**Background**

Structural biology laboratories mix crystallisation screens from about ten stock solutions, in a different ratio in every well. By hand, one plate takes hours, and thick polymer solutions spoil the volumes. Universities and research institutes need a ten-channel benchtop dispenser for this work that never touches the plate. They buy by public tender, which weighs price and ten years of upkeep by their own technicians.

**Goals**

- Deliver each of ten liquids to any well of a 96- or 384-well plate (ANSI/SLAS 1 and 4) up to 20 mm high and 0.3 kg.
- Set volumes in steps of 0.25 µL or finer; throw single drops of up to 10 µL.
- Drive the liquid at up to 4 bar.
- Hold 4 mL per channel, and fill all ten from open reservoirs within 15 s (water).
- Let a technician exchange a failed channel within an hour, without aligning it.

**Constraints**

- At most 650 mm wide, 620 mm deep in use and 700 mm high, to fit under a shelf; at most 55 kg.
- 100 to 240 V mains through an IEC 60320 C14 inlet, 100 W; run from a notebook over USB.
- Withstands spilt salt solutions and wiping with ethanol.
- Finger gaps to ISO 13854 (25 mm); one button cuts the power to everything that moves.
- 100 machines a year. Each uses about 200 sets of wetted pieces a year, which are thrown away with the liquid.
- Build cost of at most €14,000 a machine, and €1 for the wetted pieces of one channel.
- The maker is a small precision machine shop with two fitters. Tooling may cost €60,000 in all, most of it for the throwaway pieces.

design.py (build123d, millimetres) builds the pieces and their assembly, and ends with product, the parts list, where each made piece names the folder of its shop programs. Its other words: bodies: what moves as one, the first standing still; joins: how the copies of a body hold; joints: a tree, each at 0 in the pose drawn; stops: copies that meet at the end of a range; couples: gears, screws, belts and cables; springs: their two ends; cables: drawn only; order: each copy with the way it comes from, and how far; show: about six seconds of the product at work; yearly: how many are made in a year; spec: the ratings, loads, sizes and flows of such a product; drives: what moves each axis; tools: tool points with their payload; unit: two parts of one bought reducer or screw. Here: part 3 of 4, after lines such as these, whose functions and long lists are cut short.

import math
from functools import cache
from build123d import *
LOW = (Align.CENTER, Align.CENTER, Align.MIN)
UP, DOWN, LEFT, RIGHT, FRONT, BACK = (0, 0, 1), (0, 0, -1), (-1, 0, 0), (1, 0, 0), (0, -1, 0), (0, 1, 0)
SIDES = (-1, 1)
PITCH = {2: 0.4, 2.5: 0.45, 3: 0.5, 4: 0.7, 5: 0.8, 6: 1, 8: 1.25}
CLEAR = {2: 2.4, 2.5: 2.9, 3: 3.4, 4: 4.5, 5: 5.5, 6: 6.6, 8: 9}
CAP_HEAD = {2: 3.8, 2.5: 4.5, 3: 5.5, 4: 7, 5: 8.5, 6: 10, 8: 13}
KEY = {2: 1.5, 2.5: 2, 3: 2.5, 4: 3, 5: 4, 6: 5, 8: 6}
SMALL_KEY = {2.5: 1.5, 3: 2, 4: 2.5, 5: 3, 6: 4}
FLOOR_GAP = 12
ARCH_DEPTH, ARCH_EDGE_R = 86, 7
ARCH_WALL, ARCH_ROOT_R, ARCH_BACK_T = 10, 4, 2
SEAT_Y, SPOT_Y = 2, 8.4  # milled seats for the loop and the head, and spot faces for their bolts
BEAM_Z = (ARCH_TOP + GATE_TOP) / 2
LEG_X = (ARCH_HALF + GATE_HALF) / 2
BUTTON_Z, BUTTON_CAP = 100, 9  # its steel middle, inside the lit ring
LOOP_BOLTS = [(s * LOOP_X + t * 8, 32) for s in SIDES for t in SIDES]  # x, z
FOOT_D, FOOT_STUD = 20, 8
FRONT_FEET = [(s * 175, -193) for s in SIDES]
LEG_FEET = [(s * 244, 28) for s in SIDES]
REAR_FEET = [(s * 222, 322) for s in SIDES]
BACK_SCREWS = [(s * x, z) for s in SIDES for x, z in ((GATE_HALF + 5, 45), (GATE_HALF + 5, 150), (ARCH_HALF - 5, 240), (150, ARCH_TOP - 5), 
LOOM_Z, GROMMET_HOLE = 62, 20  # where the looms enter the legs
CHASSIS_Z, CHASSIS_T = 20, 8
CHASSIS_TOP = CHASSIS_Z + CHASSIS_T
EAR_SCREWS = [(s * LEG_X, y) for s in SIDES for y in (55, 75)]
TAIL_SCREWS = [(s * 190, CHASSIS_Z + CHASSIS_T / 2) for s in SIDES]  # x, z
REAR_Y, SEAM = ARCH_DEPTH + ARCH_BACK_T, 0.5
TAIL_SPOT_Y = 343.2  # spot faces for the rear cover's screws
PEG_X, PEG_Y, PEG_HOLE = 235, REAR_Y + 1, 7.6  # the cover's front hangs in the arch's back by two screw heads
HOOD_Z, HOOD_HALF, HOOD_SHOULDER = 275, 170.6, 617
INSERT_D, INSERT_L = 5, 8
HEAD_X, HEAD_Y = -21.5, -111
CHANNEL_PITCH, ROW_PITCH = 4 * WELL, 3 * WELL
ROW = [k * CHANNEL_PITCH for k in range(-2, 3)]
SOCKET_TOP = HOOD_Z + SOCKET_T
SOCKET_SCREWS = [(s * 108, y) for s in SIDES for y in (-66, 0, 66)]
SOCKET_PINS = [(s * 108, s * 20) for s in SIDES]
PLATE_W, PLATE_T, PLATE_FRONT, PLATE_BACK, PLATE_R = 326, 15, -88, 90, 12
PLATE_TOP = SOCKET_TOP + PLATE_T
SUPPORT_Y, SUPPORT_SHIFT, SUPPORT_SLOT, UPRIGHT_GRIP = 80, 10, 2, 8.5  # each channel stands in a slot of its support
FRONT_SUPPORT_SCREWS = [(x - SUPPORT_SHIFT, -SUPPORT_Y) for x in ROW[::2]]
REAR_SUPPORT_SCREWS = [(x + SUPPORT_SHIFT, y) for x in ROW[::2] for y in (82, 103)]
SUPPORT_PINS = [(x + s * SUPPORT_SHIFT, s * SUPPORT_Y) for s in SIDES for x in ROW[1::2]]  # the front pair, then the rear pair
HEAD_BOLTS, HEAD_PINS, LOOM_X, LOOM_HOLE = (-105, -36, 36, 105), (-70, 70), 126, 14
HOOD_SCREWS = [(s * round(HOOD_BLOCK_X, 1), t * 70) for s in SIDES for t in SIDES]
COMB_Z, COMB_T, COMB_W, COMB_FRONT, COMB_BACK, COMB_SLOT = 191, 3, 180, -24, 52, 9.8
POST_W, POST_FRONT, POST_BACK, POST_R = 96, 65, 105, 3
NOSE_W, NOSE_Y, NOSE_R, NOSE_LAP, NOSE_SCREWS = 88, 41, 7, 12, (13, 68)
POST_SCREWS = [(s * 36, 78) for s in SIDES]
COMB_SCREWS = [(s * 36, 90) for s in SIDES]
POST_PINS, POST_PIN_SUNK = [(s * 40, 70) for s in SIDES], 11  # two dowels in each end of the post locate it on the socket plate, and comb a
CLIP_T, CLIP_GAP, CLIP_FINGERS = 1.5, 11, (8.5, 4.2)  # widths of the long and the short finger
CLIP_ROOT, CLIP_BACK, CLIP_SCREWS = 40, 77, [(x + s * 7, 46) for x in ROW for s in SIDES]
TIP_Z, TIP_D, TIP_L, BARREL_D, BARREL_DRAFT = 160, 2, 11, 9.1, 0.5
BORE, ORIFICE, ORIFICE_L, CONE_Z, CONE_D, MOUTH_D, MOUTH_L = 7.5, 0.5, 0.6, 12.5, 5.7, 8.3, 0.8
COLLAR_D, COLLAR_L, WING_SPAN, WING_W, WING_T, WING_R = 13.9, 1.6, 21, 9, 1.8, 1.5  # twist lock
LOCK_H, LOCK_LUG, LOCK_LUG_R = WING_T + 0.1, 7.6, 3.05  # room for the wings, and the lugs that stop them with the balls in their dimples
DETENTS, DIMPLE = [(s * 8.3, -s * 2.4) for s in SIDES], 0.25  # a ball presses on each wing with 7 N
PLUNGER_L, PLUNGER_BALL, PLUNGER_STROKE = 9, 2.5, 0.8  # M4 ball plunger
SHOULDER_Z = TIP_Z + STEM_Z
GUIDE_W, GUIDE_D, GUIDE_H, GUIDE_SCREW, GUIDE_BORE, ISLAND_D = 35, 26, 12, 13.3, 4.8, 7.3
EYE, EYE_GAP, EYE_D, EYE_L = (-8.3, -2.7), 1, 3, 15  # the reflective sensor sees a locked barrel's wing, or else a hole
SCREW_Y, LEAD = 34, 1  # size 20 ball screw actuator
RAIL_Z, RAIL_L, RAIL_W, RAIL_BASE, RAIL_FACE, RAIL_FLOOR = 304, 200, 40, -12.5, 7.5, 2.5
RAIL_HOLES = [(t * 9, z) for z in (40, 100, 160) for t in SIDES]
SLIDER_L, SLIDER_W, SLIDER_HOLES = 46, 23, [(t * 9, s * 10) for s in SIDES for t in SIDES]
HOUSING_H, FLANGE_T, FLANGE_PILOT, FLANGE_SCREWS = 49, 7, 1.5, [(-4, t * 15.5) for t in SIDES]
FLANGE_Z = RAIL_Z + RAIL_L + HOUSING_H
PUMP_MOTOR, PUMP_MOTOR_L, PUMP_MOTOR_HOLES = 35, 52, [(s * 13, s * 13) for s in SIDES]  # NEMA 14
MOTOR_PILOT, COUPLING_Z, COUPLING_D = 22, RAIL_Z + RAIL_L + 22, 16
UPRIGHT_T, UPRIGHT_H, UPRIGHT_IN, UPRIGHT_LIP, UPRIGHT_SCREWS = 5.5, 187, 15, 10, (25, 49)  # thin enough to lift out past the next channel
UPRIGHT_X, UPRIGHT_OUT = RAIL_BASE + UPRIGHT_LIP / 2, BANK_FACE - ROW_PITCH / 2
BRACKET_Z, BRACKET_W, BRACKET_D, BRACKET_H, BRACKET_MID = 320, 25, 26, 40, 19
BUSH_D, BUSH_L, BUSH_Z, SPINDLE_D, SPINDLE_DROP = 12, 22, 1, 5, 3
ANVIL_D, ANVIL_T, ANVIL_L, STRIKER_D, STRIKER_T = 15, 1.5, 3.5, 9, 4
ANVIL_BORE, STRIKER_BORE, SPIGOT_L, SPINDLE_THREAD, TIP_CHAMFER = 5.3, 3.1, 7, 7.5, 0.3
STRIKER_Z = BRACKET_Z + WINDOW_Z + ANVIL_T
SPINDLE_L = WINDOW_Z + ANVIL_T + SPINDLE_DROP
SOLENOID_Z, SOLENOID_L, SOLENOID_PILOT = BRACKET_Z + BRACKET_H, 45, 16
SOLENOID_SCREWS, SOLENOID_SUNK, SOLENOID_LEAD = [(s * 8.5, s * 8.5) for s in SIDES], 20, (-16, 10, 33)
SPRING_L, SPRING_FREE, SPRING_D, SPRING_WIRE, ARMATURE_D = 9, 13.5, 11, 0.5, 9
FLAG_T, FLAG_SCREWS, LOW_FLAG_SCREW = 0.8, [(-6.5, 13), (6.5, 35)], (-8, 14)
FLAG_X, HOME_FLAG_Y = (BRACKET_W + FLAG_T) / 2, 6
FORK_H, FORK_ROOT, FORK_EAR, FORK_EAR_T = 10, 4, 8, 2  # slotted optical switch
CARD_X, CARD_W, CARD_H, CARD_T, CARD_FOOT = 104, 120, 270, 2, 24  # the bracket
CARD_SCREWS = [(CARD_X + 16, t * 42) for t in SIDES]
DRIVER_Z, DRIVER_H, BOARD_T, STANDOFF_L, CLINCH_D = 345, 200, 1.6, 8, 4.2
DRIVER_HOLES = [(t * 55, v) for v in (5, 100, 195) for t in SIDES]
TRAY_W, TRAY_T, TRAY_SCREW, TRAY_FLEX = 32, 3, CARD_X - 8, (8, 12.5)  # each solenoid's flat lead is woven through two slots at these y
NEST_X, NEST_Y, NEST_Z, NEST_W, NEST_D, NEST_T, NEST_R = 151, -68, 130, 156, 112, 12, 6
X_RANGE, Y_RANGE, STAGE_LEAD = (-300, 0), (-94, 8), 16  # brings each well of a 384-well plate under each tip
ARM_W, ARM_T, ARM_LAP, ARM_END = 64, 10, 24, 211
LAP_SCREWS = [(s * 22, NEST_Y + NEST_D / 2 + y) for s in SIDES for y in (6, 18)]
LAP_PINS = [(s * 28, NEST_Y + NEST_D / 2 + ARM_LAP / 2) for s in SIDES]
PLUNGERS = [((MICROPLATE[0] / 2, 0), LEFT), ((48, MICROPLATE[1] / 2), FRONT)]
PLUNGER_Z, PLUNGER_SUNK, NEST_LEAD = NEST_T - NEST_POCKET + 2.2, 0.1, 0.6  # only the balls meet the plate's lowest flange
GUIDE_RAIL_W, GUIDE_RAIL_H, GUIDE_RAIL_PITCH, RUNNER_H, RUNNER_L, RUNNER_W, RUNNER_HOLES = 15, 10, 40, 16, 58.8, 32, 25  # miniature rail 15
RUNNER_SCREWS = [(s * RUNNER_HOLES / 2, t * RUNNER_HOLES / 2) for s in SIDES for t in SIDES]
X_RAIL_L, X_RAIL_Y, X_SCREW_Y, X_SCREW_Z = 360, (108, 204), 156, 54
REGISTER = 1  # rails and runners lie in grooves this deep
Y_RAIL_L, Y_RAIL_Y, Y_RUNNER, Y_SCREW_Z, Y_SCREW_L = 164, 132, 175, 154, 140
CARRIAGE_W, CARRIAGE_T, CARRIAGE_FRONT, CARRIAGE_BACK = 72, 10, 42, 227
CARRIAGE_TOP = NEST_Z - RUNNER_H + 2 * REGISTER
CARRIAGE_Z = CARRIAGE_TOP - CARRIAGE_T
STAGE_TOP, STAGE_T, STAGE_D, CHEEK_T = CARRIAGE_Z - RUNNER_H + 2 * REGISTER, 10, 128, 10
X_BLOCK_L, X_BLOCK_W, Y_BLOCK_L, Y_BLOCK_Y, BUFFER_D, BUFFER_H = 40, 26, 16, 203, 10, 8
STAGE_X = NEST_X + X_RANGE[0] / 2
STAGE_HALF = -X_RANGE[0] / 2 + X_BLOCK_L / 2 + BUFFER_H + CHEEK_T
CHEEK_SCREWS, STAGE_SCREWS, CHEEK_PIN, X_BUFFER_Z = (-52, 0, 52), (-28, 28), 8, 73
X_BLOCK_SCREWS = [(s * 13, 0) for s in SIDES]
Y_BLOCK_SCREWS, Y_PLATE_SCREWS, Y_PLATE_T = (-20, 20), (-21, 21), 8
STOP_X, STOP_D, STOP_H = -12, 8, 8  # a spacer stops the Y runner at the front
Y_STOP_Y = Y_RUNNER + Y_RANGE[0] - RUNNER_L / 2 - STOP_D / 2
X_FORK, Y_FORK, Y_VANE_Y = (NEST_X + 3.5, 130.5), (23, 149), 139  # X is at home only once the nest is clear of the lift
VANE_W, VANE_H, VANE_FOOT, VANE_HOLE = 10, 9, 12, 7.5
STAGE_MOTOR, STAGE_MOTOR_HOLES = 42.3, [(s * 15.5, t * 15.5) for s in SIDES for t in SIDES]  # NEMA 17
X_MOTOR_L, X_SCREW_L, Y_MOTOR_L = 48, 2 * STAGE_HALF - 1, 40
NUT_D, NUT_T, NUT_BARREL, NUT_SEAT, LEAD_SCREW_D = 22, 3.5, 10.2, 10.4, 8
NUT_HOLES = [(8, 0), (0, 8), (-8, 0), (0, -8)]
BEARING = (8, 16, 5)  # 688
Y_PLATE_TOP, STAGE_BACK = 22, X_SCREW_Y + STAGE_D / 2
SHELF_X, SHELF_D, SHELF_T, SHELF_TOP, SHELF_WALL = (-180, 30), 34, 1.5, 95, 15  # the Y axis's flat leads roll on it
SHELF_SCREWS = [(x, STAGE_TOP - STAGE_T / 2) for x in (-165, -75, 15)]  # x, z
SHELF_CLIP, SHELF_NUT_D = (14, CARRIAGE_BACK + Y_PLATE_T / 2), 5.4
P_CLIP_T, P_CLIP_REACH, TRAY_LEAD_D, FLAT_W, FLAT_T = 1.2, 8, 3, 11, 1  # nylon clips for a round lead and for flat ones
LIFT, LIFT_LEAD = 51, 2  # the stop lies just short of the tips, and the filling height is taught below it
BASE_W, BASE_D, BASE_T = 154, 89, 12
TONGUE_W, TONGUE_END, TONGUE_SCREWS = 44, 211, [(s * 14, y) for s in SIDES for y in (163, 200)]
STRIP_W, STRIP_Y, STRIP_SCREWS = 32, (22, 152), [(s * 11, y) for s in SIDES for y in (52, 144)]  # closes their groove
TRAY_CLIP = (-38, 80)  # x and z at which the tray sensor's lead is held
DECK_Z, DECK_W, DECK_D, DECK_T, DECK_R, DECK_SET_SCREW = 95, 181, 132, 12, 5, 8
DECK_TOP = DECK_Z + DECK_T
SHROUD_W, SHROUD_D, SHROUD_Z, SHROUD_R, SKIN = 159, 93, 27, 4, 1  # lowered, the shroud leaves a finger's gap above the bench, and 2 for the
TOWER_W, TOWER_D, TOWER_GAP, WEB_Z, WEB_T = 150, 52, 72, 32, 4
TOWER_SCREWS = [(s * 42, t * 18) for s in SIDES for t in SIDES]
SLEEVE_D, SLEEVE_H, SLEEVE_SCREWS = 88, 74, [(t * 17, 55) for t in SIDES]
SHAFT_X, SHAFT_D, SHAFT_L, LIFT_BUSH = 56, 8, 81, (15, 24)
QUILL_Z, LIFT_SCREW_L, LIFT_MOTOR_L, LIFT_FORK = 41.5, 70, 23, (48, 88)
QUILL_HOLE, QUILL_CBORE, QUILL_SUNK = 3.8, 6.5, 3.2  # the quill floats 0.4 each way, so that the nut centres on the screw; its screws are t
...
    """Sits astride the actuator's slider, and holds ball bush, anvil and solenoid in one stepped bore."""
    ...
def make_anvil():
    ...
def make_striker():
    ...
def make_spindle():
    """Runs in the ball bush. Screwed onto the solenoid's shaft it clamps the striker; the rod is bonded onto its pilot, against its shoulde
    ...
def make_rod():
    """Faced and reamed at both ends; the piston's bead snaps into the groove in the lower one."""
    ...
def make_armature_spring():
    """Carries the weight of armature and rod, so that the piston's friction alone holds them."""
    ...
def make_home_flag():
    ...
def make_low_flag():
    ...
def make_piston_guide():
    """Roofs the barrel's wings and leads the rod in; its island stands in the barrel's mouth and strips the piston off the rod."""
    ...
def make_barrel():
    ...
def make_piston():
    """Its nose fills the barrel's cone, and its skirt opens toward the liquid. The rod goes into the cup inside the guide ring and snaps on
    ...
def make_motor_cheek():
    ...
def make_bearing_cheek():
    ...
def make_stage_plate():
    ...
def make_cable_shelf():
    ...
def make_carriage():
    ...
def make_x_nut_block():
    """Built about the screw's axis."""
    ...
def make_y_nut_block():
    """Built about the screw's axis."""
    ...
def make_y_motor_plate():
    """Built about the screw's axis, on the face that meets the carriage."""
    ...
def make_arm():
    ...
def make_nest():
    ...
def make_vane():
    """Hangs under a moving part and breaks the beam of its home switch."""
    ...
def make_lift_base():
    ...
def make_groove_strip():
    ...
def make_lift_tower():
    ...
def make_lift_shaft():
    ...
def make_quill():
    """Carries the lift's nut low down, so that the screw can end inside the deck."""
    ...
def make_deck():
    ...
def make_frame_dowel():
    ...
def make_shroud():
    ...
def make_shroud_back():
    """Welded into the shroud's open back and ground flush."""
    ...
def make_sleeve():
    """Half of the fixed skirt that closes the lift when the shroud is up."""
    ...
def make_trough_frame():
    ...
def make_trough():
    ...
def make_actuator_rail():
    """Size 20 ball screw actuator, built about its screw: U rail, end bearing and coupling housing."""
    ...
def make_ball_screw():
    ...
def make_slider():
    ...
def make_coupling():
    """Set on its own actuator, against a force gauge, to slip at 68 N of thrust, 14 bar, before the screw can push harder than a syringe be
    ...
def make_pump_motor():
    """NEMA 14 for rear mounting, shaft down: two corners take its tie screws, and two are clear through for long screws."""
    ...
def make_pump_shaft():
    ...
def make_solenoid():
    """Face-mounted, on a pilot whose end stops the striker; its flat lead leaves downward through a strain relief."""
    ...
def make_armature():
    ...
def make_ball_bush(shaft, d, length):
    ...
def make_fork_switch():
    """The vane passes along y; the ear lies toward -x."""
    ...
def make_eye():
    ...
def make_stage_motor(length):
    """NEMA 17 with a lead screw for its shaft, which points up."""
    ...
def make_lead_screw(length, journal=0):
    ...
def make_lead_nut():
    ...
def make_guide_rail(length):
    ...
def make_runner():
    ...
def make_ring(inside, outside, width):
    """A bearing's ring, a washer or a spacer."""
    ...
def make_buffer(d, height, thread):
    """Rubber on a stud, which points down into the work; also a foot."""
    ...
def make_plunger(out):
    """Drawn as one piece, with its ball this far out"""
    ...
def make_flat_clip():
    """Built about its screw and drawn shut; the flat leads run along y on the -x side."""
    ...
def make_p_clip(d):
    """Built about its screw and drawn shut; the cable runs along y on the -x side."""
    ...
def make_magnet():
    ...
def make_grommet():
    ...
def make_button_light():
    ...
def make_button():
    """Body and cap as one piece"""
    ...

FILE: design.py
def make_supply():
    with BuildPart() as supply:
        block(-79.5, 62.5, -48.5, 48.5, 0, 30)
        block(62.5, 79.5, -48.5, 48.5, 0, 1.5)
        block(62.5, SUPPLY_TERMINAL[0], -46, 22, 0, 17)
        for y in SUPPLY_TERMINALS:
            block(62.5, SUPPLY_TERMINAL[0], y + 4, y + 5.5, 0, 25)
        with Locations((-8.5, 0, 30)), GridLocations(16, 16, 8, 5):
            Cylinder(4, 2, mode=Mode.SUBTRACT)
        bore(on_z(SUPPLY_HOLES, 0), DOWN, 3, 3.5)
    return supply.part


def make_terminal_cover():
    """Clips over the supply's terminals; the wires leave under its skirt."""
    x, z = SUPPLY_TERMINAL
    with BuildPart() as cover:
        block(62.5, x + 1, -47, 23, z + 2, 26)
        block(62.5, x, -46, 22, z, 25, Mode.SUBTRACT)
    return cover.part


def make_inlet_boot():
    """Pushed over the inlet's back; it grips each of the three wires."""
    w, h = INLET_CUT[0] - 0.4, INLET_CUT[1] - 0.4
    with BuildPart() as boot:
        with BuildSketch(Plane.XY.offset(BOOT_Z[1])):
            RectangleRounded(w + 2 * BOOT_T, h + 2 * BOOT_T, 2.3 + BOOT_T)
        extrude(amount=BOOT_Z[0] - BOOT_Z[1])
        with BuildSketch(Plane.XY.offset(BOOT_Z[1])):
            RectangleRounded(w - BOOT_STRETCH, h - BOOT_STRETCH, 2.3 - BOOT_STRETCH / 2)
        extrude(amount=BOOT_Z[0] - BOOT_Z[1] + BOOT_T, mode=Mode.SUBTRACT)
        bore(on_z(INLET_TABS, BOOT_Z[0]), DOWN, 2.5, BOOT_T)
    return boot.part


def make_inlet():
    """C14 inlet with fuse drawer and two-pole switch; it snaps into the panel from outside."""
    with BuildPart() as inlet:
        with BuildSketch():
            RectangleRounded(31, 51.5, 2)
        extrude(amount=3)
        with BuildSketch():
            RectangleRounded(INLET_CUT[0] - 0.4, INLET_CUT[1] - 0.4, 2.3)
        extrude(amount=-24)
        with BuildSketch(Plane.XY.offset(3)):
            with Locations((0, -13.5)):
                Polygon((-12.3, -8.3), (12.3, -8.3), (12.3, 3.3), (7.3, 8.3), (-7.3, 8.3), (-12.3, 3.3), align=None)
            span(-12, 12, -3, 4)
            span(-11.5, 11.5, -2.5, 3.5, mode=Mode.SUBTRACT)
        extrude(amount=-16.5, mode=Mode.SUBTRACT)
        block(-9.5, 9.5, 7.5, 20.5, 3, 6)
        for x, y in ((-7, -15.5), (7, -15.5), (0, -11.5)):
            block(x - 1, x + 1, y - 2, y + 2, -14, 1)
        for x, y in INLET_TABS:
            block(x - 0.4, x + 0.4, y - 2.4, y + 2.4, -32, -24)
        for s in SIDES:
            with BuildSketch(Plane.XZ):
                Polygon((s * 13.2, -PANEL_T - 0.05), (s * 14.3, -PANEL_T - 0.05), (s * 13.2, -PANEL_T - 7), align=None)
            extrude(amount=4, both=True)
    return inlet.part


def make_fan():
    """Rotor and frame as one piece"""
    with BuildPart() as fan:
        with BuildSketch(Plane.XY, Plane.XY.offset(21)):
            RectangleRounded(60, 60, 4)
        extrude(amount=4)
        stud(59.6, 0, 25)
        stud(57, 0, 25, Mode.SUBTRACT)
        stud(31, 0, 24)
        with PolarLocations(22, 3, 270):
            Box(15, 3.8, 3, align=LOW)
        with Locations((0, 0, 14)), PolarLocations(20.5, 7):
            Box(13, 20, 1, rotation=(50, 0, 0))
        bore(on_z(FAN_HOLES, 0), DOWN, CLEAR[4], 25)
    return fan.part


def make_ring_terminal():
    with BuildPart() as terminal:
        stud(8, 0, 0.8)
        block(0, 8, -2, 2, 0, 0.8)
        with Locations((12, 0, 2.15)):
            Cylinder(2.15, 10, rotation=(0, 90, 0))
        stud(4.3, 0, 0.8, Mode.SUBTRACT)
    return terminal.part


# ---- Standard fasteners. A screw's origin is the face that bears on the work, or the flat top of a sunk or set screw


def hexagon(across, z):
    with BuildSketch(Plane.XY.offset(z)) as shape:
        RegularPolygon(across / 2, 6, major_radius=False)
    return shape.sketch


def make_cap_screw(d, length):
    with BuildPart() as screw:
        stud(d, -length, 0)
        stud(CAP_HEAD[d], 0, d)
        extrude(hexagon(KEY[d], d), amount=-0.55 * d, mode=Mode.SUBTRACT)
    return screw.part


def make_button_screw(d, length):
    r, top = 0.95 * d, 0.55 * d
    with BuildPart() as screw:
        with BuildSketch(Plane.XZ):
            with BuildLine():
                Polyline((0.4 * d, top), (0, top), (0, -length), (d / 2, -length), (d / 2, 0), (r, 0), (r, 0.08 * d))
                RadiusArc((r, 0.08 * d), (0.4 * d, top), -d)
            make_face()
        revolve(axis=Axis.Z)
        extrude(hexagon(SMALL_KEY[d], top), amount=-0.35 * d, mode=Mode.SUBTRACT)
    return screw.part


def make_sunk_screw(d, length):
    with BuildPart() as screw:
        revolve(turned((0, -length), (d / 2, -length), (d / 2, -0.62 * d), (1.12 * d, 0), (0, 0)), Axis.Z)
        extrude(hexagon(SMALL_KEY[d], 0), amount=-0.4 * d, mode=Mode.SUBTRACT)
    return screw.part


def make_set_screw(d, length):
    with BuildPart() as screw:
        stud(d, -length, 0)
        extrude(hexagon(d / 2, 0), amount=-2, mode=Mode.SUBTRACT)
    return screw.part


def make_nut(d, across, height):
    with BuildPart() as nut:
        extrude(hexagon(across, 0), amount=height)
        stud(d, 0, height, Mode.SUBTRACT)
    return nut.part


def make_stiff_nut():
    """M4, with a nylon ring."""
    with BuildPart() as nut:
        add(make_nut(4, 7, 3.2))
        with Locations((0, 0, 3.2)):
            Cone(3.3, 2.8, 1.8, align=LOW)
        stud(4, 0, 5, Mode.SUBTRACT)
    return nut.part

def make_dowel(d, length):
    with BuildPart() as dowel:
        stud(d, 0, length)
        chamfer(dowel.edges().filter_by(GeomType.CIRCLE), d / 10)
    return dowel.part


def make_insert():
    with BuildPart() as insert:
        stud(INSERT_D, -INSERT_L, 0)
        stud(4, -INSERT_L, 0, Mode.SUBTRACT)
    return insert.part


def make_clinch_nut(d, shank, body, height):
    with BuildPart() as nut:
        stud(body, 0, height)
        stud(shank, -0.9, 0)
        stud(d, -1, height, Mode.SUBTRACT)
    return nut.part


def make_hex_standoff():
    with BuildPart() as standoff:
        extrude(hexagon(5.5, 0), amount=STANDOFF_L)
        stud(3, -6, 0)
        bore([(0, 0, STANDOFF_L)], UP, 3, 6)
    return standoff.part


# ---- Places


HEAD = Pos(HEAD_X, HEAD_Y)
HALVES = [HEAD * Rot(Z=180), HEAD]  # front bank with the left board, rear bank with the right one
CHANNELS = [half * Pos(x, ROW_PITCH / 2) for half in HALVES for x in ROW]
MOTOR_Z, SLIDER_Z = FLANGE_Z + FLANGE_T, BRACKET_Z + BRACKET_MID
ARMATURE_TOP = SOLENOID_Z + SOLENOID_L + SPRING_L
HOME_FORK = facing((FLAG_X, SCREW_Y - RAIL_W / 2, FLANGE_Z + FLANGE_T / 2), FRONT, RIGHT)
LOW_FORK = Pos(FLAG_X, LOW_FLAG_SCREW[0], SOCKET_TOP + GUIDE_H)
DRIVER = facing((CARD_X + STANDOFF_L, 0, DRIVER_Z), RIGHT, BACK)
CARD_TOP = PLATE_TOP + CARD_H
X_MOTOR = facing((STAGE_X - STAGE_HALF, X_SCREW_Y, X_SCREW_Z), RIGHT, DOWN)
Y_MOTOR = facing((NEST_X, CARRIAGE_BACK + Y_PLATE_T, Y_SCREW_Z), FRONT, DOWN)
LIFT_MOTOR = HEAD * Pos(0, 0, WEB_Z)
X_NUT = facing((NEST_X - X_BLOCK_L / 2, X_SCREW_Y, X_SCREW_Z), RIGHT, FRONT)
Y_NUT = facing((NEST_X, Y_BLOCK_Y + Y_BLOCK_L / 2, Y_SCREW_Z), FRONT, RIGHT)
LIFT_NUT = HEAD * Pos(0, 0, QUILL_Z)
X_BEARING = facing((STAGE_X + STAGE_HALF - 1, X_SCREW_Y, X_SCREW_Z), LEFT)
X_RAILS = [Pos(STAGE_X, y, STAGE_TOP - REGISTER) for y in X_RAIL_Y]
Y_RAIL = Pos(NEST_X, Y_RAIL_Y, CARRIAGE_TOP - REGISTER) * Rot(Z=90)
CARRIAGE = Pos(NEST_X, 0)
STAGE_FORKS = [facing((*X_FORK, STAGE_TOP), UP, FRONT), facing((NEST_X + Y_FORK[0], Y_FORK[1], CARRIAGE_TOP), UP, LEFT),
               HEAD * facing((LIFT_FORK[0], TOWER_D / 2, LIFT_FORK[1]), BACK, LEFT)]
VANES = [Pos(NEST_X, X_FORK[1], CARRIAGE_Z) * Rot(Z=90), Pos(NEST_X + Y_FORK[0], Y_VANE_Y, NEST_Z) * Rot(Z=180),
         HEAD * Pos(LIFT_FORK[0], TOWER_D / 2 + FORK_H, DECK_Z) * Rot(Z=180)]
BUFFERS = [facing((STAGE_X + s * (STAGE_HALF - CHEEK_T), X_SCREW_Y, X_BUFFER_Z), (-s, 0, 0)) for s in SIDES] + [facing((NEST_X, CARRIAGE_BACK, NEST_Z + ARM_T / 2), FRONT)]
BLOCKS = ([Pos(x, y, CHASSIS_TOP) * Rot(Z=90) for x, y in FASCIA_BLOCKS] + [facing(p, BACK, UP) for p in on_y(PEGS, PEG_Y)]
          + [half * Pos(x, y, PLATE_TOP) for half in HALVES for x, y in HOOD_SCREWS[2:]])
SHAFTS = [(s * SHAFT_X, 0) for s in SIDES]
SHAFT_END = DECK_Z - SHAFT_L
BUTTON = facing((-LEG_X, 0, BUTTON_Z), FRONT, RIGHT)
FAN_PLACE = facing((FAN[0], PANEL_Y - PANEL_T, FAN[1]), FRONT, RIGHT)
Y_CLIPS = [facing((*SHELF_CLIP, SHELF_TOP), UP, FRONT), facing((NEST_X, SHELF_CLIP[1], Y_SCREW_Z + Y_PLATE_TOP), UP, FRONT)]
LIFT_CLIP = HEAD * facing((TRAY_CLIP[0] - P_CLIP_REACH - TRAY_LEAD_D / 2, TOWER_D / 2, TRAY_CLIP[1]), BACK, LEFT)
MAINS = facing((INLET[0], PANEL_Y, INLET[1]), BACK, LEFT)


def seats(points, out, *frames):
    """Places on a face, looking out of it, in each of the frames."""
    return [frame * facing(p, out) for frame in frames or [Location()] for p in points]


if __name__ == "__main__":
    cap, dome, sunk, ring = cache(make_cap_screw), cache(make_button_screw), cache(make_sunk_screw), cache(make_ring)
    upright, motor_flange, bracket, anvil, striker, spindle, rod = make_upright(), make_motor_flange(), make_bracket(), make_anvil(), make_striker(), make_spindle(), make_rod()
    spring, home_flag, low_flag, guide, barrel, piston = make_armature_spring(), make_home_flag(), make_low_flag(), make_piston_guide(), make_barrel(), make_piston()
    rail, ball_screw, slider, coupling, pump_motor, pump_shaft = make_actuator_rail(), make_ball_screw(), make_slider(), make_coupling(), make_pump_motor(), make_pump_shaft()
    solenoid, armature, rod_bush, fork, eye = make_solenoid(), make_armature(), make_ball_bush(SPINDLE_D, BUSH_D, BUSH_L), make_fork_switch(), make_eye()
    lock_nut, insert, clinch_nut, hex_standoff = make_nut(3, 5.5, 1.5), make_insert(), make_clinch_nut(3, CLINCH_D, 6.3, 1.5), make_hex_standoff()
    cover_block, board_bracket, driver_board, vane, trough = make_cover_block(), make_board_bracket(), make_driver_board(), make_vane(), make_trough()
    x_rail, runner, lead_nut, buffer, plunger = make_guide_rail(X_RAIL_L), make_runner(), make_lead_nut(), make_buffer(BUFFER_D, BUFFER_H, 4), make_plunger(PLUNGER_STROKE)
    lift_shaft, lift_bush, sleeve, magnet, grommet = make_lift_shaft(), make_ball_bush(SHAFT_D, *LIFT_BUSH), make_sleeve(), make_magnet(), make_grommet()
    foot, rear_foot, set_screw = make_buffer(FOOT_D, FLOOR_GAP, 6), make_buffer(FOOT_D, CHASSIS_Z, 6), make_set_screw(3, 10)
    lead_clip, stiff_nut, detent = make_flat_clip(), make_stiff_nut(), make_plunger(LOCK_H - WING_T + DIMPLE)
    head_dowel, dowel, nest_dowel, frame_dowel = make_dowel(6, 16), make_dowel(4, 16), make_dowel(3, 8), make_frame_dowel()

    assembly = Compound(children=[
        Location() * make_arch(),  # Arch-1
        Pos(0, ARCH_DEPTH) * make_arch_back(),  # Arch back-1
        *[at * dome(4, 8) for at in seats(on_y(BACK_SCREWS, REAR_Y), BACK)],  # Arch back screw
        *[at * grommet for at in seats([(s * LEG_X, REAR_Y, LOOM_Z) for s in SIDES], BACK)],  # Grommet
        BUTTON * make_button(),  # Stop button-1
        BUTTON * make_button_light(),  # Button light-1
        BUTTON * Pos(0, 0, -ARCH_WALL - 3) * make_nut(19, 22, 3),  # Button nut-1
        Pos(0, 0, FLOOR_GAP) * make_loop(),  # Base loop-1
        *[at * cap(6, 20) for at in seats(on_y(LOOP_BOLTS, SPOT_Y), BACK)],  # Loop bolt
        Pos(0, 0, CHASSIS_Z) * make_chassis(),  # Chassis-1
        *[at * sunk(6, 16) for at in seats(on_z(EAR_SCREWS, FLOOR_GAP), DOWN)],  # Chassis screw
        *[at * foot for at in seats(on_z(FRONT_FEET + LEG_FEET, FLOOR_GAP), DOWN)],  # Foot
        *[at * rear_foot for at in seats(on_z(REAR_FEET, CHASSIS_Z), DOWN)],  # Rear foot

        Location() * make_front_cover(),  # Front cover-1
        Location() * make_rear_cover(),  # Rear cover-1
        HEAD * Pos(0, 0, HOOD_Z) * make_hood(),  # Hood-1
        *[at * cover_block for at in BLOCKS],  # Cover block
        *[at * insert for at in seats([(0, 0, 0)], DOWN, *BLOCKS)],  # Insert
        *[at * cap(4, 16) for at in seats([(0, 0, -CHASSIS_T)], DOWN, *BLOCKS[:2]) + seats([(0, 0, 5 - PLATE_T)], DOWN, *BLOCKS[4:])],  # Cover screw
        *[at * cap(4, 8) for at in seats([(0, 0, 0)], DOWN, *BLOCKS[2:4])],  # Cover peg
        *[at * dome(4, 10) for at in seats(on_y(TAIL_SCREWS, TAIL_SPOT_Y), BACK)],  # Rear cover screw

        HEAD * Pos(0, 0, SOCKET_TOP) * make_head_plate(),  # Head plate-1
        HEAD * Pos(0, 0, PLATE_TOP) * make_front_support(),  # Front support-1
        HEAD * Pos(0, 0, PLATE_TOP) * make_rear_support(),  # Rear support-1
        *[at * cap(5, 20) for at in seats(on_z(FRONT_SUPPORT_SCREWS + REAR_SUPPORT_SCREWS, SOCKET_TOP + 6), DOWN, HEAD)],  # Support screw
        *[at * dowel for at in seats(on_z(SUPPORT_PINS, PLATE_TOP - 10), UP, HEAD)],  # Support dowel
        *[at * head_dowel for at in seats([(HEAD_X + x, SEAT_Y + 6, BEAM_Z) for x in HEAD_PINS], FRONT)],  # Head dowel
        *[at * cap(8, 25) for at in seats([(HEAD_X + x, SPOT_Y, BEAM_Z) for x in HEAD_BOLTS], BACK)],  # Head bolt
        HEAD * Pos(0, 0, HOOD_Z) * make_socket_plate(),  # Socket plate-1
        *[at * dowel for at in seats(on_z(SOCKET_PINS, SOCKET_TOP - 8), UP, HEAD)],  # Socket dowel
        *[at * cap(4, 16) for at in seats(on_z(SOCKET_SCREWS, HOOD_Z + 4.5), DOWN, HEAD)],  # Socket screw
        HEAD * Pos(0, 0, COMB_Z + COMB_T) * make_comb_post(),  # Comb post-1
        *[at * sunk(5, 20) for at in seats(on_z(POST_SCREWS, SOCKET_TOP), UP, HEAD)],  # Post screw
        *[at * dowel for at in seats(on_z(POST_PINS, HOOD_Z - POST_PIN_SUNK), UP, HEAD) + seats(on_z(POST_PINS, COMB_Z + COMB_T + POST_PIN_SUNK), DOWN, HEAD)],  # Post dowel
        HEAD * Pos(0, 0, COMB_Z + COMB_T + 0.3) * make_post_cover(),  # Post cover-1
        *[HEAD * facing((s * NOSE_W / 2, POST_FRONT - NOSE_LAP / 2, COMB_Z + COMB_T + z), (s, 0, 0)) * dome(3, 6) for s in SIDES for z in NOSE_SCREWS],  # Post cover screw
        HEAD * Pos(0, 0, COMB_Z) * make_comb(),  # Comb-1
        *[at * dome(4, 10) for at in seats(on_z(COMB_SCREWS, COMB_Z), DOWN, HEAD)],  # Comb screw
        HEAD * Pos(0, 0, COMB_Z) * make_comb_clip(),  # Comb clip-1
        *[at * dome(2.5, 4) for at in seats(on_z(CLIP_SCREWS, COMB_Z - CLIP_T), DOWN, HEAD)],  # Clip screw
        *[half * Pos(CARD_X, 0, PLATE_TOP) * board_bracket for half in HALVES],  # Board bracket
        *[at * cap(4, 10) for at in seats(on_z(CARD_SCREWS, PLATE_TOP + CARD_T), UP, *HALVES)],  # Board bracket screw
        *[at * ring(3, CLINCH_D, STANDOFF_L) for at in seats(on_z(DRIVER_HOLES, -STANDOFF_L), UP, *[half * DRIVER for half in HALVES])],  # Clinch standoff
        *[half * DRIVER * driver_board for half in HALVES],  # Driver board
        *[at * dome(3, 6) for at in seats(on_z(DRIVER_HOLES, BOARD_T), UP, *[half * DRIVER for half in HALVES])],  # Driver board screw
        *[at * clinch_nut for at in seats([(TRAY_SCREW, 0, CARD_TOP - CARD_T)], DOWN, *HALVES)],  # Clinch nut
        HEAD * Pos(0, 0, CARD_TOP) * make_cable_tray(),  # Cable tray-1
        *[at * dome(3, 8) for at in seats([(TRAY_SCREW, 0, CARD_TOP + TRAY_T)], UP, *HALVES)],  # Cable tray screw

        *[at * Pos(0, 0, SOCKET_TOP) * upright for at in CHANNELS],  # Upright
        *[at * cap(4, 14) for at in seats([(UPRIGHT_X, UPRIGHT_OUT + UPRIGHT_GRIP, SOCKET_TOP + z) for z in UPRIGHT_SCREWS], BACK, *CHANNELS)],  # Upright screw
        *[at * Pos(0, SCREW_Y, RAIL_Z) * rail for at in CHANNELS],  # Actuator rail
        *[at * Pos(0, SCREW_Y, RAIL_Z) * ball_screw for at in CHANNELS],  # Ball screw
        *[at * Pos(0, SCREW_Y, SLIDER_Z) * slider for at in CHANNELS],  # Actuator slider
        *[at * cap(3, 8) for at in seats(on_x(moved(RAIL_HOLES, SCREW_Y, RAIL_Z), RAIL_BASE + RAIL_FLOOR), RIGHT, *CHANNELS)],  # Actuator screw
        *[at * Pos(0, SCREW_Y, COUPLING_Z) * coupling for at in CHANNELS],  # Coupling
        *[at * Pos(0, SCREW_Y, FLANGE_Z) * motor_flange for at in CHANNELS],  # Motor flange
        *[at * cap(3, 8) for at in seats(on_z(moved(FLANGE_SCREWS, 0, SCREW_Y), MOTOR_Z - 3.5), UP, *CHANNELS)],  # Flange screw
        *[at * Pos(0, SCREW_Y, MOTOR_Z) * pump_motor for at in CHANNELS],  # Pump motor
        *[at * Pos(0, SCREW_Y, MOTOR_Z) * pump_shaft for at in CHANNELS],  # Pump motor shaft
        *[at * cap(3, 55) for at in seats(on_z(moved(PUMP_MOTOR_HOLES, 0, SCREW_Y), MOTOR_Z + PUMP_MOTOR_L - 3), UP, *CHANNELS)],  # Pump motor screw
        *[at * HOME_FORK * fork for at in CHANNELS],  # Home switch
        *[at * HOME_FORK * Pos(-FORK_EAR, 0, FORK_EAR_T) * cap(2.5, 6) for at in CHANNELS],  # Home switch screw
        *[at * Pos(0, 0, BRACKET_Z) * bracket for at in CHANNELS],  # Bracket
        *[at * cap(3, 6) for at in seats(on_x(moved(SLIDER_HOLES, SCREW_Y, SLIDER_Z), BRACKET_W / 2 - 3), RIGHT, *CHANNELS)],  # Bracket screw
        *[at * Pos(0, 0, BRACKET_Z + BUSH_Z) * rod_bush for at in CHANNELS],  # Rod bush
        *[at * Pos(0, 0, STRIKER_Z - ANVIL_T) * anvil for at in CHANNELS],  # Anvil
        *[at * Pos(0, 0, STRIKER_Z) * striker for at in CHANNELS],  # Striker
        *[at * cap(3, 25) for at in seats(on_z(SOLENOID_SCREWS, BRACKET_Z + SOLENOID_SUNK), DOWN, *CHANNELS)],  # Solenoid screw
        *[at * Pos(0, 0, SOLENOID_Z) * solenoid for at in CHANNELS],  # Solenoid
        *[at * Pos(0, 0, SOLENOID_Z) * armature for at in CHANNELS],  # Armature
        *[at * Pos(0, 0, ARMATURE_TOP - SPRING_L) * spring for at in CHANNELS],  # Armature spring
        *[at * Pos(0, 0, ARMATURE_TOP) * ring(4.3, 12, 1) for at in CHANNELS],  # Armature washer
        *[at * Pos(0, 0, ARMATURE_TOP + 1) * dome(4, 6) for at in CHANNELS],  # Armature screw
        *[at * Pos(0, 0, BRACKET_Z - SPINDLE_DROP) * spindle for at in CHANNELS],  # Spindle
        *[at * Pos(0, 0, SHOULDER_Z) * rod for at in CHANNELS],  # Rod
        *[at * Pos(BRACKET_W / 2, 0, SOLENOID_Z) * home_flag for at in CHANNELS],  # Home flag
        *[at * Pos(BRACKET_W / 2, 0, BRACKET_Z) * low_flag for at in CHANNELS],  # Low flag
        *[at * dome(2.5, 4) for at in seats(on_x(moved(FLAG_SCREWS, 0, SOLENOID_Z) + moved([LOW_FLAG_SCREW], 0, BRACKET_Z), BRACKET_W / 2 + FLAG_T), RIGHT, *CHANNELS)],  # Flag screw
        *[at * Pos(0, 0, SOCKET_TOP) * guide for at in CHANNELS],  # Piston guide
        *[at * cap(2.5, 16) for at in seats([(s * GUIDE_SCREW, 0, SOCKET_TOP + GUIDE_H) for s in SIDES], UP, *CHANNELS)],  # Guide screw
        *[at * LOW_FORK * fork for at in CHANNELS],  # Low switch
        *[at * LOW_FORK * Pos(-FORK_EAR, 0, FORK_EAR_T) * cap(2.5, 8) for at in CHANNELS],  # Low switch screw
        *[at * Pos(*EYE, SOCKET_TOP + WING_T + EYE_GAP) * eye for at in CHANNELS],  # Syringe sensor
        *[at * Pos(*EYE, SOCKET_TOP + GUIDE_H) * lock_nut for at in CHANNELS],  # Syringe sensor nut
        *[at * detent for at in seats(on_z(DETENTS, SOCKET_TOP + LOCK_H), DOWN, *CHANNELS)],  # Barrel detent
        *[at * Pos(0, 0, TIP_Z) * barrel for at in CHANNELS],  # Barrel
        *[at * Pos(0, 0, TIP_Z) * piston for at in CHANNELS],  # Piston

        Pos(CHEEK_X[0], X_SCREW_Y, CHASSIS_TOP) * make_motor_cheek(),  # Motor cheek-1
        Pos(CHEEK_X[1], X_SCREW_Y, CHASSIS_TOP) * make_bearing_cheek(),  # Bearing cheek-1
        *[at * cap(5, 16) for at in seats(on_z(CHEEK_FEET, CHASSIS_Z), DOWN)],  # Cheek screw
        *[at * dowel for at in seats(on_z(STAGE_PINS, CHASSIS_Z), UP)],  # Stage dowel
        *[Pos(x, X_SCREW_Y + CHEEK_PIN, STAGE_TOP - STAGE_T - 9) * dowel for x in CHEEK_X],  # Cheek dowel
        Pos(STAGE_X, X_SCREW_Y, STAGE_TOP - STAGE_T) * make_stage_plate(),  # Stage plate-1
        *[at * cap(4, 14) for at in seats([(x, X_SCREW_Y + y, STAGE_TOP - 4.5) for x in CHEEK_X for y in STAGE_SCREWS], UP)],  # Stage plate screw
        X_MOTOR * make_stage_motor(X_MOTOR_L),  # X motor-1
        X_MOTOR * make_lead_screw(X_SCREW_L, BEARING[2] + 1),  # X lead screw-1
        X_NUT * lead_nut,  # X nut-1
        *[at * cap(3, 14) for at in seats(on_z(STAGE_MOTOR_HOLES, CHEEK_T), UP, X_MOTOR)],  # X motor screw
        X_BEARING * ring(11, BEARING[1], BEARING[2]),  # Bearing outer ring-1
        X_BEARING * ring(BEARING[0], 10.6, BEARING[2]),  # Bearing inner ring-1
        *[at * buffer for at in BUFFERS],  # Buffer
        *[at * x_rail for at in X_RAILS],  # X rail
        *[Pos(NEST_X, y, STAGE_TOP - REGISTER) * runner for y in X_RAIL_Y],  # X runner
        *[at * cap(3, 12) for at in seats([(x, 0, GUIDE_RAIL_H - 4.5) for x in rail_holes(X_RAIL_L)], UP, *X_RAILS)],  # X rail screw
        Pos(NEST_X, X_SCREW_Y, X_SCREW_Z) * make_x_nut_block(),  # X nut block-1
        CARRIAGE * Pos(0, 0, CARRIAGE_Z) * make_carriage(),  # Carriage-1
        *[at * cap(3, 8) for at in seats([(u, y + v, CARRIAGE_TOP - 4.5) for y in X_RAIL_Y for u, v in RUNNER_SCREWS], UP, CARRIAGE)],  # Carriage screw
        *[at * cap(4, 14) for at in seats(on_z(moved(X_BLOCK_SCREWS, 0, X_SCREW_Y), CARRIAGE_TOP - 4.5), UP, CARRIAGE)],  # X block screw
        Y_RAIL * make_guide_rail(Y_RAIL_L),  # Y rail-1
        Pos(NEST_X, Y_RUNNER, CARRIAGE_TOP - REGISTER) * Rot(Z=90) * runner,  # Y runner-1
        *[at * cap(3, 12) for at in seats([(x, 0, GUIDE_RAIL_H - 4.5) for x in rail_holes(Y_RAIL_L)], UP, Y_RAIL)],  # Y rail screw
        Pos(NEST_X + STOP_X, Y_STOP_Y, CARRIAGE_TOP) * ring(4.3, STOP_D, STOP_H),  # Y stop-1
        Pos(NEST_X + STOP_X, Y_STOP_Y, CARRIAGE_TOP + STOP_H) * cap(4, 16),  # Y stop screw-1
        Pos(NEST_X, CARRIAGE_BACK, Y_SCREW_Z) * make_y_motor_plate(),  # Y motor plate-1
        *[at * cap(4, 16) for at in seats([(x, CARRIAGE_BACK + Y_PLATE_T, CARRIAGE_Z + CARRIAGE_T / 2) for x in Y_PLATE_SCREWS], BACK, CARRIAGE)],  # Y plate screw
        Y_MOTOR * make_stage_motor(Y_MOTOR_L),  # Y motor-1
        Y_MOTOR * make_lead_screw(Y_SCREW_L),  # Y lead screw-1
        Y_NUT * lead_nut,  # Y nut-1
        *[at * cap(3, 12) for at in seats(on_z(STAGE_MOTOR_HOLES, Y_PLATE_T), UP, Y_MOTOR)],  # Y motor screw
        Pos(NEST_X, Y_BLOCK_Y, Y_SCREW_Z) * make_y_nut_block(),  # Y nut block-1
        *[at * cap(4, 14) for at in seats([(x, Y_BLOCK_Y, NEST_Z + ARM_T + 6) for x in Y_BLOCK_SCREWS], UP, CARRIAGE)],  # Y block screw
        Pos(NEST_X, 0, NEST_Z) * make_arm(),  # Arm-1
        *[at * cap(3, 8) for at in seats(on_z(moved(RUNNER_SCREWS, 0, Y_RUNNER), NEST_Z + ARM_T - 4.5), UP, CARRIAGE)],  # Arm screw
        Pos(NEST_X, NEST_Y, NEST_Z) * make_nest(),  # Nest-1
        *[at * dome(3, 12) for at in seats(on_z(LAP_SCREWS, NEST_Z + NEST_T), UP, CARRIAGE)],  # Nest screw
        *[at * nest_dowel for at in seats(on_z(LAP_PINS, NEST_Z + 1), UP, CARRIAGE)],  # Nest dowel
        *[facing((NEST_X + x, NEST_Y + y, NEST_Z + PLUNGER_Z), way) * Pos(0, 0, -PLUNGER_SUNK) * plunger for (x, y), way in PLUNGERS],  # Plate plunger
        *[at * cap(3, 10) for at in seats(on_z(NUT_HOLES, -NUT_T), DOWN, X_NUT, Y_NUT, LIFT_NUT)],  # Nut screw
        *[at * fork for at in STAGE_FORKS],  # Stage switch
        *[at * Pos(-FORK_EAR, 0, FORK_EAR_T) * cap(2.5, 6) for at in STAGE_FORKS],  # Stage switch screw
        *[at * vane for at in VANES],  # Vane
        *[at * dome(3, 6) for at in seats([(VANE_HOLE, 0, -FLAG_T)], DOWN, *VANES)],  # Vane screw
        Location() * make_cable_shelf(),  # Cable shelf-1
        *[at * dome(3, 8) for at in seats(on_y(SHELF_SCREWS, STAGE_BACK + SHELF_T), BACK)],  # Shelf screw
        facing((*SHELF_CLIP, SHELF_TOP - SHELF_T), DOWN) * make_clinch_nut(4, SHELF_NUT_D, 7.9, 2),  # Shelf nut-1
        *[at * lead_clip for at in Y_CLIPS],  # Lead clip
        LIFT_CLIP * make_p_clip(TRAY_LEAD_D),  # Tray lead clip-1
        *[at * dome(4, 8) for at in seats([(0, 0, 2 * P_CLIP_T)], UP, *Y_CLIPS, LIFT_CLIP)],  # Lead clip screw

        HEAD * Pos(0, 0, CHASSIS_Z) * make_lift_base(),  # Lift base-1
        *[at * cap(5, 14) for at in seats(on_z(TONGUE_SCREWS, CHASSIS_Z - BASE_T + 5.5), DOWN, HEAD)],  # Lift base screw
        HEAD * Pos(0, 0, CHASSIS_Z - BASE_T - SKIN) * make_groove_strip(),  # Groove strip-1
        *[at * dome(3, 6) for at in seats(on_z(STRIP_SCREWS, CHASSIS_Z - BASE_T - SKIN), DOWN, HEAD)],  # Strip screw
        HEAD * Pos(0, 0, CHASSIS_Z) * make_lift_tower(),  # Lift tower-1
        *[at * cap(5, 16) for at in seats(on_z(TOWER_SCREWS, CHASSIS_Z - BASE_T + 5.5), DOWN, HEAD)],  # Tower screw
        *[at * lift_bush for at in seats(on_z(SHAFTS, DECK_Z - LIFT_BUSH[1] - 1), UP, HEAD)],  # Lift bush
        LIFT_MOTOR * make_stage_motor(LIFT_MOTOR_L),  # Lift motor-1
        LIFT_MOTOR * make_lead_screw(LIFT_SCREW_L),  # Lift lead screw-1
        LIFT_NUT * lead_nut,  # Lift nut-1
        *[at * cap(3, 8) for at in seats(on_z(STAGE_MOTOR_HOLES, WEB_T), UP, LIFT_MOTOR)],  # Lift motor screw
        LIFT_NUT * make_quill(),  # Quill-1
        *[half * Pos(0, 0, CHASSIS_Z) * sleeve for half in HALVES],  # Sleeve
        *[at * dome(3, 6) for at in seats(on_x(moved(SLEEVE_SCREWS, 0, CHASSIS_Z), TOWER_W / 2 + SKIN), RIGHT, *HALVES)],  # Sleeve screw
        *[at * lift_shaft for at in seats(on_z(SHAFTS, DECK_Z), UP, HEAD)],  # Lift shaft
        *[at * ring(4.3, 12, 1) for at in seats(on_z(SHAFTS, SHAFT_END), DOWN, HEAD)],  # Shaft washer
        *[at * dome(4, 8) for at in seats(on_z(SHAFTS, SHAFT_END - 1), DOWN, HEAD)],  # Shaft washer screw
        HEAD * Pos(0, 0, DECK_Z) * make_deck(),  # Deck-1
        *[at * sunk(4, 16) for at in seats(on_z(SHAFTS, DECK_TOP), UP, HEAD)],  # Shaft screw
        *[at * cap(3, 16) for at in seats(on_z(NUT_HOLES[::2], DECK_TOP - QUILL_SUNK), UP, HEAD)],  # Quill screw

        *[at * magnet for at in seats(on_z(MAGNETS, DECK_TOP), DOWN, HEAD)],  # Magnet
        *[at * frame_dowel for at in seats(on_z(FRAME_PINS, DECK_TOP), UP, HEAD)],  # Frame dowel
        HEAD * facing((*TRAY_EYE, DECK_TOP), DOWN) * eye,  # Tray sensor-1
        HEAD * facing((*TRAY_EYE, DECK_Z), DOWN) * lock_nut,  # Tray sensor nut-1
        HEAD * Pos(0, 0, SHROUD_Z) * make_shroud(),  # Shroud-1
        HEAD * Pos(0, SHROUD_D / 2, SHROUD_Z) * make_shroud_back(),  # Shroud back-1
        *[at * set_screw for at in seats([(SHROUD_W / 2 + 10, DECK_SET_SCREW, DECK_Z + 5)], RIGHT, *HALVES)],  # Shroud screw
        HEAD * Pos(0, 0, DECK_TOP) * make_trough_frame(),  # Trough frame-1
        *[half * Pos(x, TROUGH_Y, DECK_TOP + FRAME_H) * trough for half in HALVES for x in ROW],  # Trough

        Pos(0, PANEL_Y, CHASSIS_TOP) * make_back_panel(),  # Back panel-1
        *[at * dome(4, 8) for at in seats(on_z(PANEL_SCREWS, CHASSIS_TOP + PANEL_T), UP)],  # Back panel screw
        MAINS * make_inlet(),  # Mains inlet-1
        MAINS * make_inlet_boot(),  # Inlet boot-1
        FAN_PLACE * make_fan(),  # Fan-1
        *[at * dome(4, 12) for at in seats(on_y(moved(FAN_HOLES, *FAN), PANEL_Y), BACK)],  # Fan screw
        *[at * stiff_nut for at in seats(on_z(FAN_HOLES, 4), UP, FAN_PLACE)],  # Fan nut
        Pos(*SUPPLY, CHASSIS_TOP) * make_supply_plate(),  # Supply plate-1
        Pos(*SUPPLY, SUPPLY_Z) * make_supply(),  # Power supply-1
        Pos(*SUPPLY, SUPPLY_Z) * make_terminal_cover(),  # Terminal cover-1
        *[at * dome(3, 5) for at in seats(on_z(moved(SUPPLY_HOLES, *SUPPLY), CHASSIS_TOP), DOWN)],  # Supply screw
        *[at * cap(4, 8) for at in seats(on_z(moved(SUPPLY_PLATE_SCREWS, *SUPPLY), SUPPLY_Z), UP)],  # Supply plate screw
        Pos(*EARTH, CHASSIS_TOP) * Rot(Z=-90) * make_ring_terminal(),  # Earth terminal-1
        Pos(*EARTH, CHASSIS_TOP + 0.8) * ring(4.3, 8, 0.5),  # Earth washer-1
        Pos(*EARTH, CHASSIS_TOP + 1.3) * cap(4, 8),  # Earth screw-1
        *[at * hex_standoff for at in seats(on_z(moved(CONTROLLER_HOLES, *CONTROLLER), CHASSIS_TOP), UP)],  # Controller standoff
        Pos(*CONTROLLER, CONTROLLER_TOP - BOARD_T) * make_controller_board(),  # Controller board-1
        *[at * dome(3, 6) for at in seats(on_z(moved(CONTROLLER_HOLES, *CONTROLLER), CONTROLLER_TOP), UP)],  # Controller screw
    ])


# ---- The product


def every(name, count, group=0):
    """The copies of one group, where each group has count of them."""
    return [f"{name}-{group * count + k + 1}" for k in range(count)]


def point(at, x=0, y=0, z=0):
    return [round(v, 2) for v in (at * Pos(x, y, z)).position]


def put(copies, way=None, travel=40, **more):
    step = {"put": [copies] if isinstance(copies, str) else copies, **more}
    return {**step, "from": list(way), "travel": travel} if way else step


def made(folder, material, finish, **more):
    return {"folder": folder, "material": material, "finish": finish, **more}


def bought(name, material, finish, grams, *threads):
    return {"bought": name, "material": material, "finish": finish, "grams": grams, "threads": [t for some in threads for t in some]}


def thread(d, points, way, length, male=False, pitch=None):
    return [{"male": male, "d": d, "pitch": pitch or PITCH[d], "from": list(p), "to": [a + length * b for a, b in zip(p, way)]} for p in points]


ALLOY, SHEET, STAINLESS, SHAFTING = "aluminium 6061-T6", "aluminium 5052-H32", "stainless steel 304", "hardened shaft steel"
TEAL, SLATE, GRAPHITE = "#00a5b5 paint", "#46525a paint", "#55585c anodised aluminium"
ACTUATOR = "ball screw actuator size 20, lead 1, rail 200"
STEPPER = "NEMA 14 stepper motor 35 x 52 for rear mounting, two through holes, 1.2 A, 0.3 N m"
SOLENOID = "push solenoid 25 x 25 x 45, face mounting, 24 V, 10 ohm, 25 N pulsed"
BUTTON_NAME = "panel push button 19 mm, latching, flush, 5 A, lit 24 V"
FORK = bought("slotted optical switch 5 V, 3 mm gap", "pc", "black plastic", 1)
WASHER = bought("large washer ISO7093 M4, 12 x 1", "zinc steel", "zinc steel", 0.8)
ORIGIN = [(0, 0, 0)]
FULL = math.ceil(4000 / (math.pi * BORE**2 / 4))  # the stroke that draws 4 mL


def ball_plunger(force):
    return bought(f"ball plunger M4 x 9, slot, stainless, {force}", STAINLESS, "stainless steel", 0.7, thread(4, ORIGIN, DOWN, PLUNGER_L, True))


def optical_sensor(reach):
    return bought(f"reflective optical sensor M3 x 15, 5 V, {reach}", STAINLESS, "stainless steel", 0.7, thread(3, ORIGIN, UP, EYE_L, True))


def lead_screw_motor(axis, body, lead, length, amps):
    name = f"lead screw stepper motor 17 x {body}, Tr8 x {lead}, {length:g} long, {amps} A"
    return {
        f"{axis} motor": bought(name, "laminated steel", "black paint", round(7.5 * body), thread(3, on_z(STAGE_MOTOR_HOLES, 0), DOWN, 4.5)),
        f"{axis} lead screw": bought(name, STAINLESS, "rolled steel", round(length / 3)),
        f"{axis} nut": bought(name, "brass", "brass", 14),
    }


def profile_rail(axis, length):
    name = f"profile rail and carriage miniature 15, long, {length} long, 6.37 kN"
    return {
        f"{axis} rail": bought(name, "bearing steel", "ground steel", round(1.06 * length)),
        f"{axis} runner": bought(name, "bearing steel", "ground steel", 92, thread(3, on_z(RUNNER_SCREWS, RUNNER_H), DOWN, 4)),
    }


def nylon_clip(kind):
    return {**bought(f"nylon {kind}, 10 wide, M4, black", "pa6", "black plastic", 0.6), "flexible": True}


def rubber_on_stud(kind, d, height, size, grams):
    return bought(f"rubber {kind} with stud {d} x {height}, M{size} x {FOOT_STUD}", "rubber", "black rubber", grams, thread(size, ORIGIN, DOWN, FOOT_STUD, True))


# Screws in what moves or is struck, set screws and ball plungers go in with thread lock.
STANDARD = {
    "ISO4762 M2.5x6": ["Home switch screw", "Stage switch screw"], "ISO4762 M2.5x8": ["Low switch screw"], "ISO4762 M2.5x16": ["Guide screw"],
    "ISO4762 M3x6": ["Bracket screw"], "ISO4762 M3x8": ["Flange screw", "Actuator screw", "Carriage screw", "Arm screw", "Lift motor screw"],
    "ISO4762 M3x10": ["Nut screw"], "ISO4762 M3x12": ["X rail screw", "Y rail screw", "Y motor screw"],
    "ISO4762 M3x14": ["X motor screw"], "ISO4762 M3x16": ["Quill screw"], "ISO4762 M3x25": ["Solenoid screw"], "ISO4762 M3x55": ["Pump motor screw"],
    "ISO4762 M4x8": ["Earth screw", "Supply plate screw", "Cover peg"], "ISO4762 M4x10": ["Board bracket screw"],
    "ISO4762 M4x14": ["Upright screw", "Stage plate screw", "X block screw", "Y block screw"], "ISO4762 M4x16": ["Cover screw", "Socket screw", "Y plate screw", "Y stop screw"],
    "ISO4762 M5x14": ["Lift base screw"], "ISO4762 M5x16": ["Cheek screw", "Tower screw"], "ISO4762 M5x20": ["Support screw"],
    "ISO4762 M6x20": ["Loop bolt"], "ISO4762 M8x25": ["Head bolt"],
    "ISO7380 M2.5x4": ["Flag screw", "Clip screw"], "ISO7380 M3x5": ["Supply screw"], "ISO7380 M3x8": ["Shelf screw", "Cable tray screw"], "ISO7380 M3x12": ["Nest screw"],
    "ISO7380 M3x6": ["Post cover screw", "Driver board screw", "Vane screw", "Sleeve screw", "Strip screw", "Controller screw"],
    "ISO7380 M4x6": ["Armature screw"], "ISO7380 M4x8": ["Arch back screw", "Shaft washer screw", "Back panel screw", "Lead clip screw"],
    "ISO7380 M4x10": ["Comb screw", "Rear cover screw"], "ISO7380 M4x12": ["Fan screw"], "ISO10511 M4": ["Fan nut"], "CLINCH M4": ["Shelf nut"],
    "ISO10642 M4x16": ["Shaft screw"], "ISO10642 M5x20": ["Post screw"], "ISO10642 M6x16": ["Chassis screw"],
    "ISO4026 M3x10": ["Shroud screw"], "ISO4035 M3": ["Syringe sensor nut", "Tray sensor nut"], "INSERT M4x8": ["Insert"], "STANDOFF M3x8": ["Clinch standoff"], "CLINCH M3": ["Clinch nut"],
    "ISO2338 3x8": ["Nest dowel"], "ISO2338 4x16": ["Socket dowel", "Support dowel", "Post dowel", "Stage dowel", "Cheek dowel"], "ISO2338 6x16": ["Head dowel"], "MAGNET 6x3": ["Magnet"],
    "BEARING 688": ["Bearing outer ring", "Bearing inner ring"],
}

PIECES = {
    "Arch": made("arch", "aluminium A356", TEAL),
    "Arch back": made("arch_back", SHEET, TEAL),
    "Base loop": made("loop", "aluminium A356", SLATE),
    "Chassis": made("chassis", ALLOY, "aluminium"),
    "Front cover": made("front_cover", "ABS V0", SLATE),
    "Rear cover": made("rear_cover", "ABS V0", SLATE, inside="black plastic"),
    "Hood": made("hood", "PA6", "#f0f0f2 paint"),
    "Cover block": made("cover_block", "ABS", "white plastic"),
    "Back panel": made("back_panel", SHEET, "black paint"),
    "Supply plate": made("supply_plate", SHEET, "aluminium"),
    "Head plate": made("head_plate", ALLOY, "aluminium"),
    "Front support": made("front_support", ALLOY, "aluminium"),
    "Rear support": made("rear_support", ALLOY, "aluminium"),
    "Socket plate": made("socket_plate", ALLOY, "aluminium"),
    "Comb post": made("comb_post", ALLOY, GRAPHITE),
    "Post cover": made("post_cover", STAINLESS, "stainless steel"),
    "Comb": made("comb", STAINLESS, "stainless steel"),
    "Comb clip": made("comb_clip", "acetal (POM)", "white plastic", flexible=True),
    "Board bracket": made("board_bracket", SHEET, "aluminium"),
    "Cable tray": made("cable_tray", "acetal (POM)", "black plastic"),
    "Driver board": made("driver_board", "FR4", "green plastic"),
    "Controller board": made("controller_board", "FR4", "green plastic"),
    "Upright": made("upright", ALLOY, "aluminium"),
    "Motor flange": made("motor_flange", ALLOY, "aluminium"),
    "Bracket": made("bracket", ALLOY, "aluminium"),
    "Anvil": made("anvil", "stainless steel 420", "ground steel"),
    "Striker": made("striker", "stainless steel 420", "ground steel"),
    "Spindle": made("spindle", SHAFTING, "ground steel", threads=thread(3, [(0, 0, SPINDLE_L)], DOWN, SPINDLE_THREAD)),
    "Rod": made("rod", STAINLESS, "stainless steel"),
    "Armature spring": made("armature_spring", STAINLESS, "stainless steel"),
    "Home flag": made("home_flag", STAINLESS, "stainless steel"),
    "Low flag": made("low_flag", STAINLESS, "stainless steel"),
    "Piston guide": made("piston_guide", "acetal (POM)", "black plastic"),
    "Barrel": made("barrel", "PP", "#e4e6ea plastic"),
    "Piston": made("piston", "HDPE", "white plastic"),
    "Motor cheek": made("motor_cheek", ALLOY, "black anodised aluminium"),
    "Bearing cheek": made("bearing_cheek", ALLOY, "black anodised aluminium"),
    "Stage plate": made("stage_plate", ALLOY, "black anodised aluminium"),
    "Carriage": made("carriage", ALLOY, "black anodised aluminium"),
    "X nut block": made("x_nut_block", ALLOY, "black anodised aluminium"),
    "Y nut block": made("y_nut_block", ALLOY, "black anodised aluminium"),
    "Y motor plate": made("y_motor_plate", ALLOY, "black anodised aluminium"),
    "Arm": made("arm", ALLOY, GRAPHITE),
    "Nest": made("nest", ALLOY, "#9a9088 anodised aluminium"),
    "Vane": made("vane", STAINLESS, "stainless steel"),
    "Cable shelf": made("cable_shelf", SHEET, "black anodised aluminium"),
    "Lift base": made("lift_base", ALLOY, "aluminium"),
    "Groove strip": made("groove_strip", STAINLESS, "stainless steel"),
    "Lift tower": made("lift_tower", ALLOY, "aluminium"),
    "Lift shaft": made("lift_shaft", SHAFTING, "ground steel"),
    "Quill": made("quill", ALLOY, "aluminium"),
    "Deck": made("deck", ALLOY, "aluminium"),
    "Frame dowel": made("frame_dowel", STAINLESS, "stainless steel"),
    "Shroud": made("shroud", STAINLESS, "stainless steel"),
    "Shroud back": made("shroud_back", STAINLESS, "stainless steel"),
    "Sleeve": made("sleeve", STAINLESS, "stainless steel"),
    "Trough frame": made("trough_frame", "stainless steel 430", "stainless steel"),
    "Trough": made("trough", "PP", "white plastic"),

    "Actuator rail": bought(ACTUATOR, "bearing steel", "ground steel", 600, thread(3, on_z(FLANGE_SCREWS, RAIL_L + HOUSING_H), DOWN, 6)),
    "Ball screw": bought(ACTUATOR, "bearing steel", "ground steel", 48),
    "Actuator slider": bought(ACTUATOR, "bearing steel", "ground steel", 75, thread(3, on_x(SLIDER_HOLES, RAIL_FACE), LEFT, 4.5)),
    "Coupling": bought("adjustable friction slip coupling 16 x 20, clamp hubs, bores 4 and 5, to 0.03 N m", "aluminium", "aluminium", 10),
    "Pump motor": bought(STEPPER, "laminated steel", "black paint", 335),
    "Pump motor shaft": bought(STEPPER, STAINLESS, "ground steel", 5),
    "Solenoid": bought(SOLENOID, "mild steel", "zinc steel", 150, thread(3, on_z(SOLENOID_SCREWS, 0), UP, 6.5), thread(2.5, on_x(FLAG_SCREWS, BRACKET_W / 2), LEFT, 4)),
    "Armature": bought(SOLENOID, "mild steel", "nickel", 18, thread(3, [(0, 0, STRIKER_Z - 6 - SOLENOID_Z)], UP, 6 + STRIKER_T, True), thread(4, [(0, 0, SOLENOID_L + SPRING_L)], DOWN, 7)),
    "Rod bush": bought("linear ball bush 5 x 12 x 22", "bearing steel", "ground steel", 11),
    "Lift bush": bought("linear ball bush 8 x 15 x 24, stainless, 274 N", "stainless steel 420", "ground steel", 16),
    "Home switch": FORK, "Low switch": FORK, "Stage switch": FORK, "Armature washer": WASHER, "Shaft washer": WASHER,
    "Syringe sensor": optical_sensor("short range, 3 mm"), "Tray sensor": optical_sensor("fixed focus, 15 mm"),
    **lead_screw_motor("X", X_MOTOR_L, STAGE_LEAD, X_SCREW_L, 1.5), **lead_screw_motor("Y", Y_MOTOR_L, STAGE_LEAD, Y_SCREW_L, 1.5),
    **lead_screw_motor("Lift", LIFT_MOTOR_L, LIFT_LEAD, LIFT_SCREW_L, 0.7),
    **profile_rail("X", X_RAIL_L), **profile_rail("Y", Y_RAIL_L),
    "Buffer": rubber_on_stud("buffer", BUFFER_D, BUFFER_H, 4, 2), "Y stop": bought("aluminium round spacer M4 x 8, plain, outside 8", "aluminium", "aluminium", 1),
    "Foot": rubber_on_stud("foot", FOOT_D, FLOOR_GAP, 6, 8), "Rear foot": rubber_on_stud("foot", FOOT_D, CHASSIS_Z, 6, 11),
    "Plate plunger": ball_plunger("light spring, 2 to 4 N"), "Barrel detent": ball_plunger("4 to 9 N"),
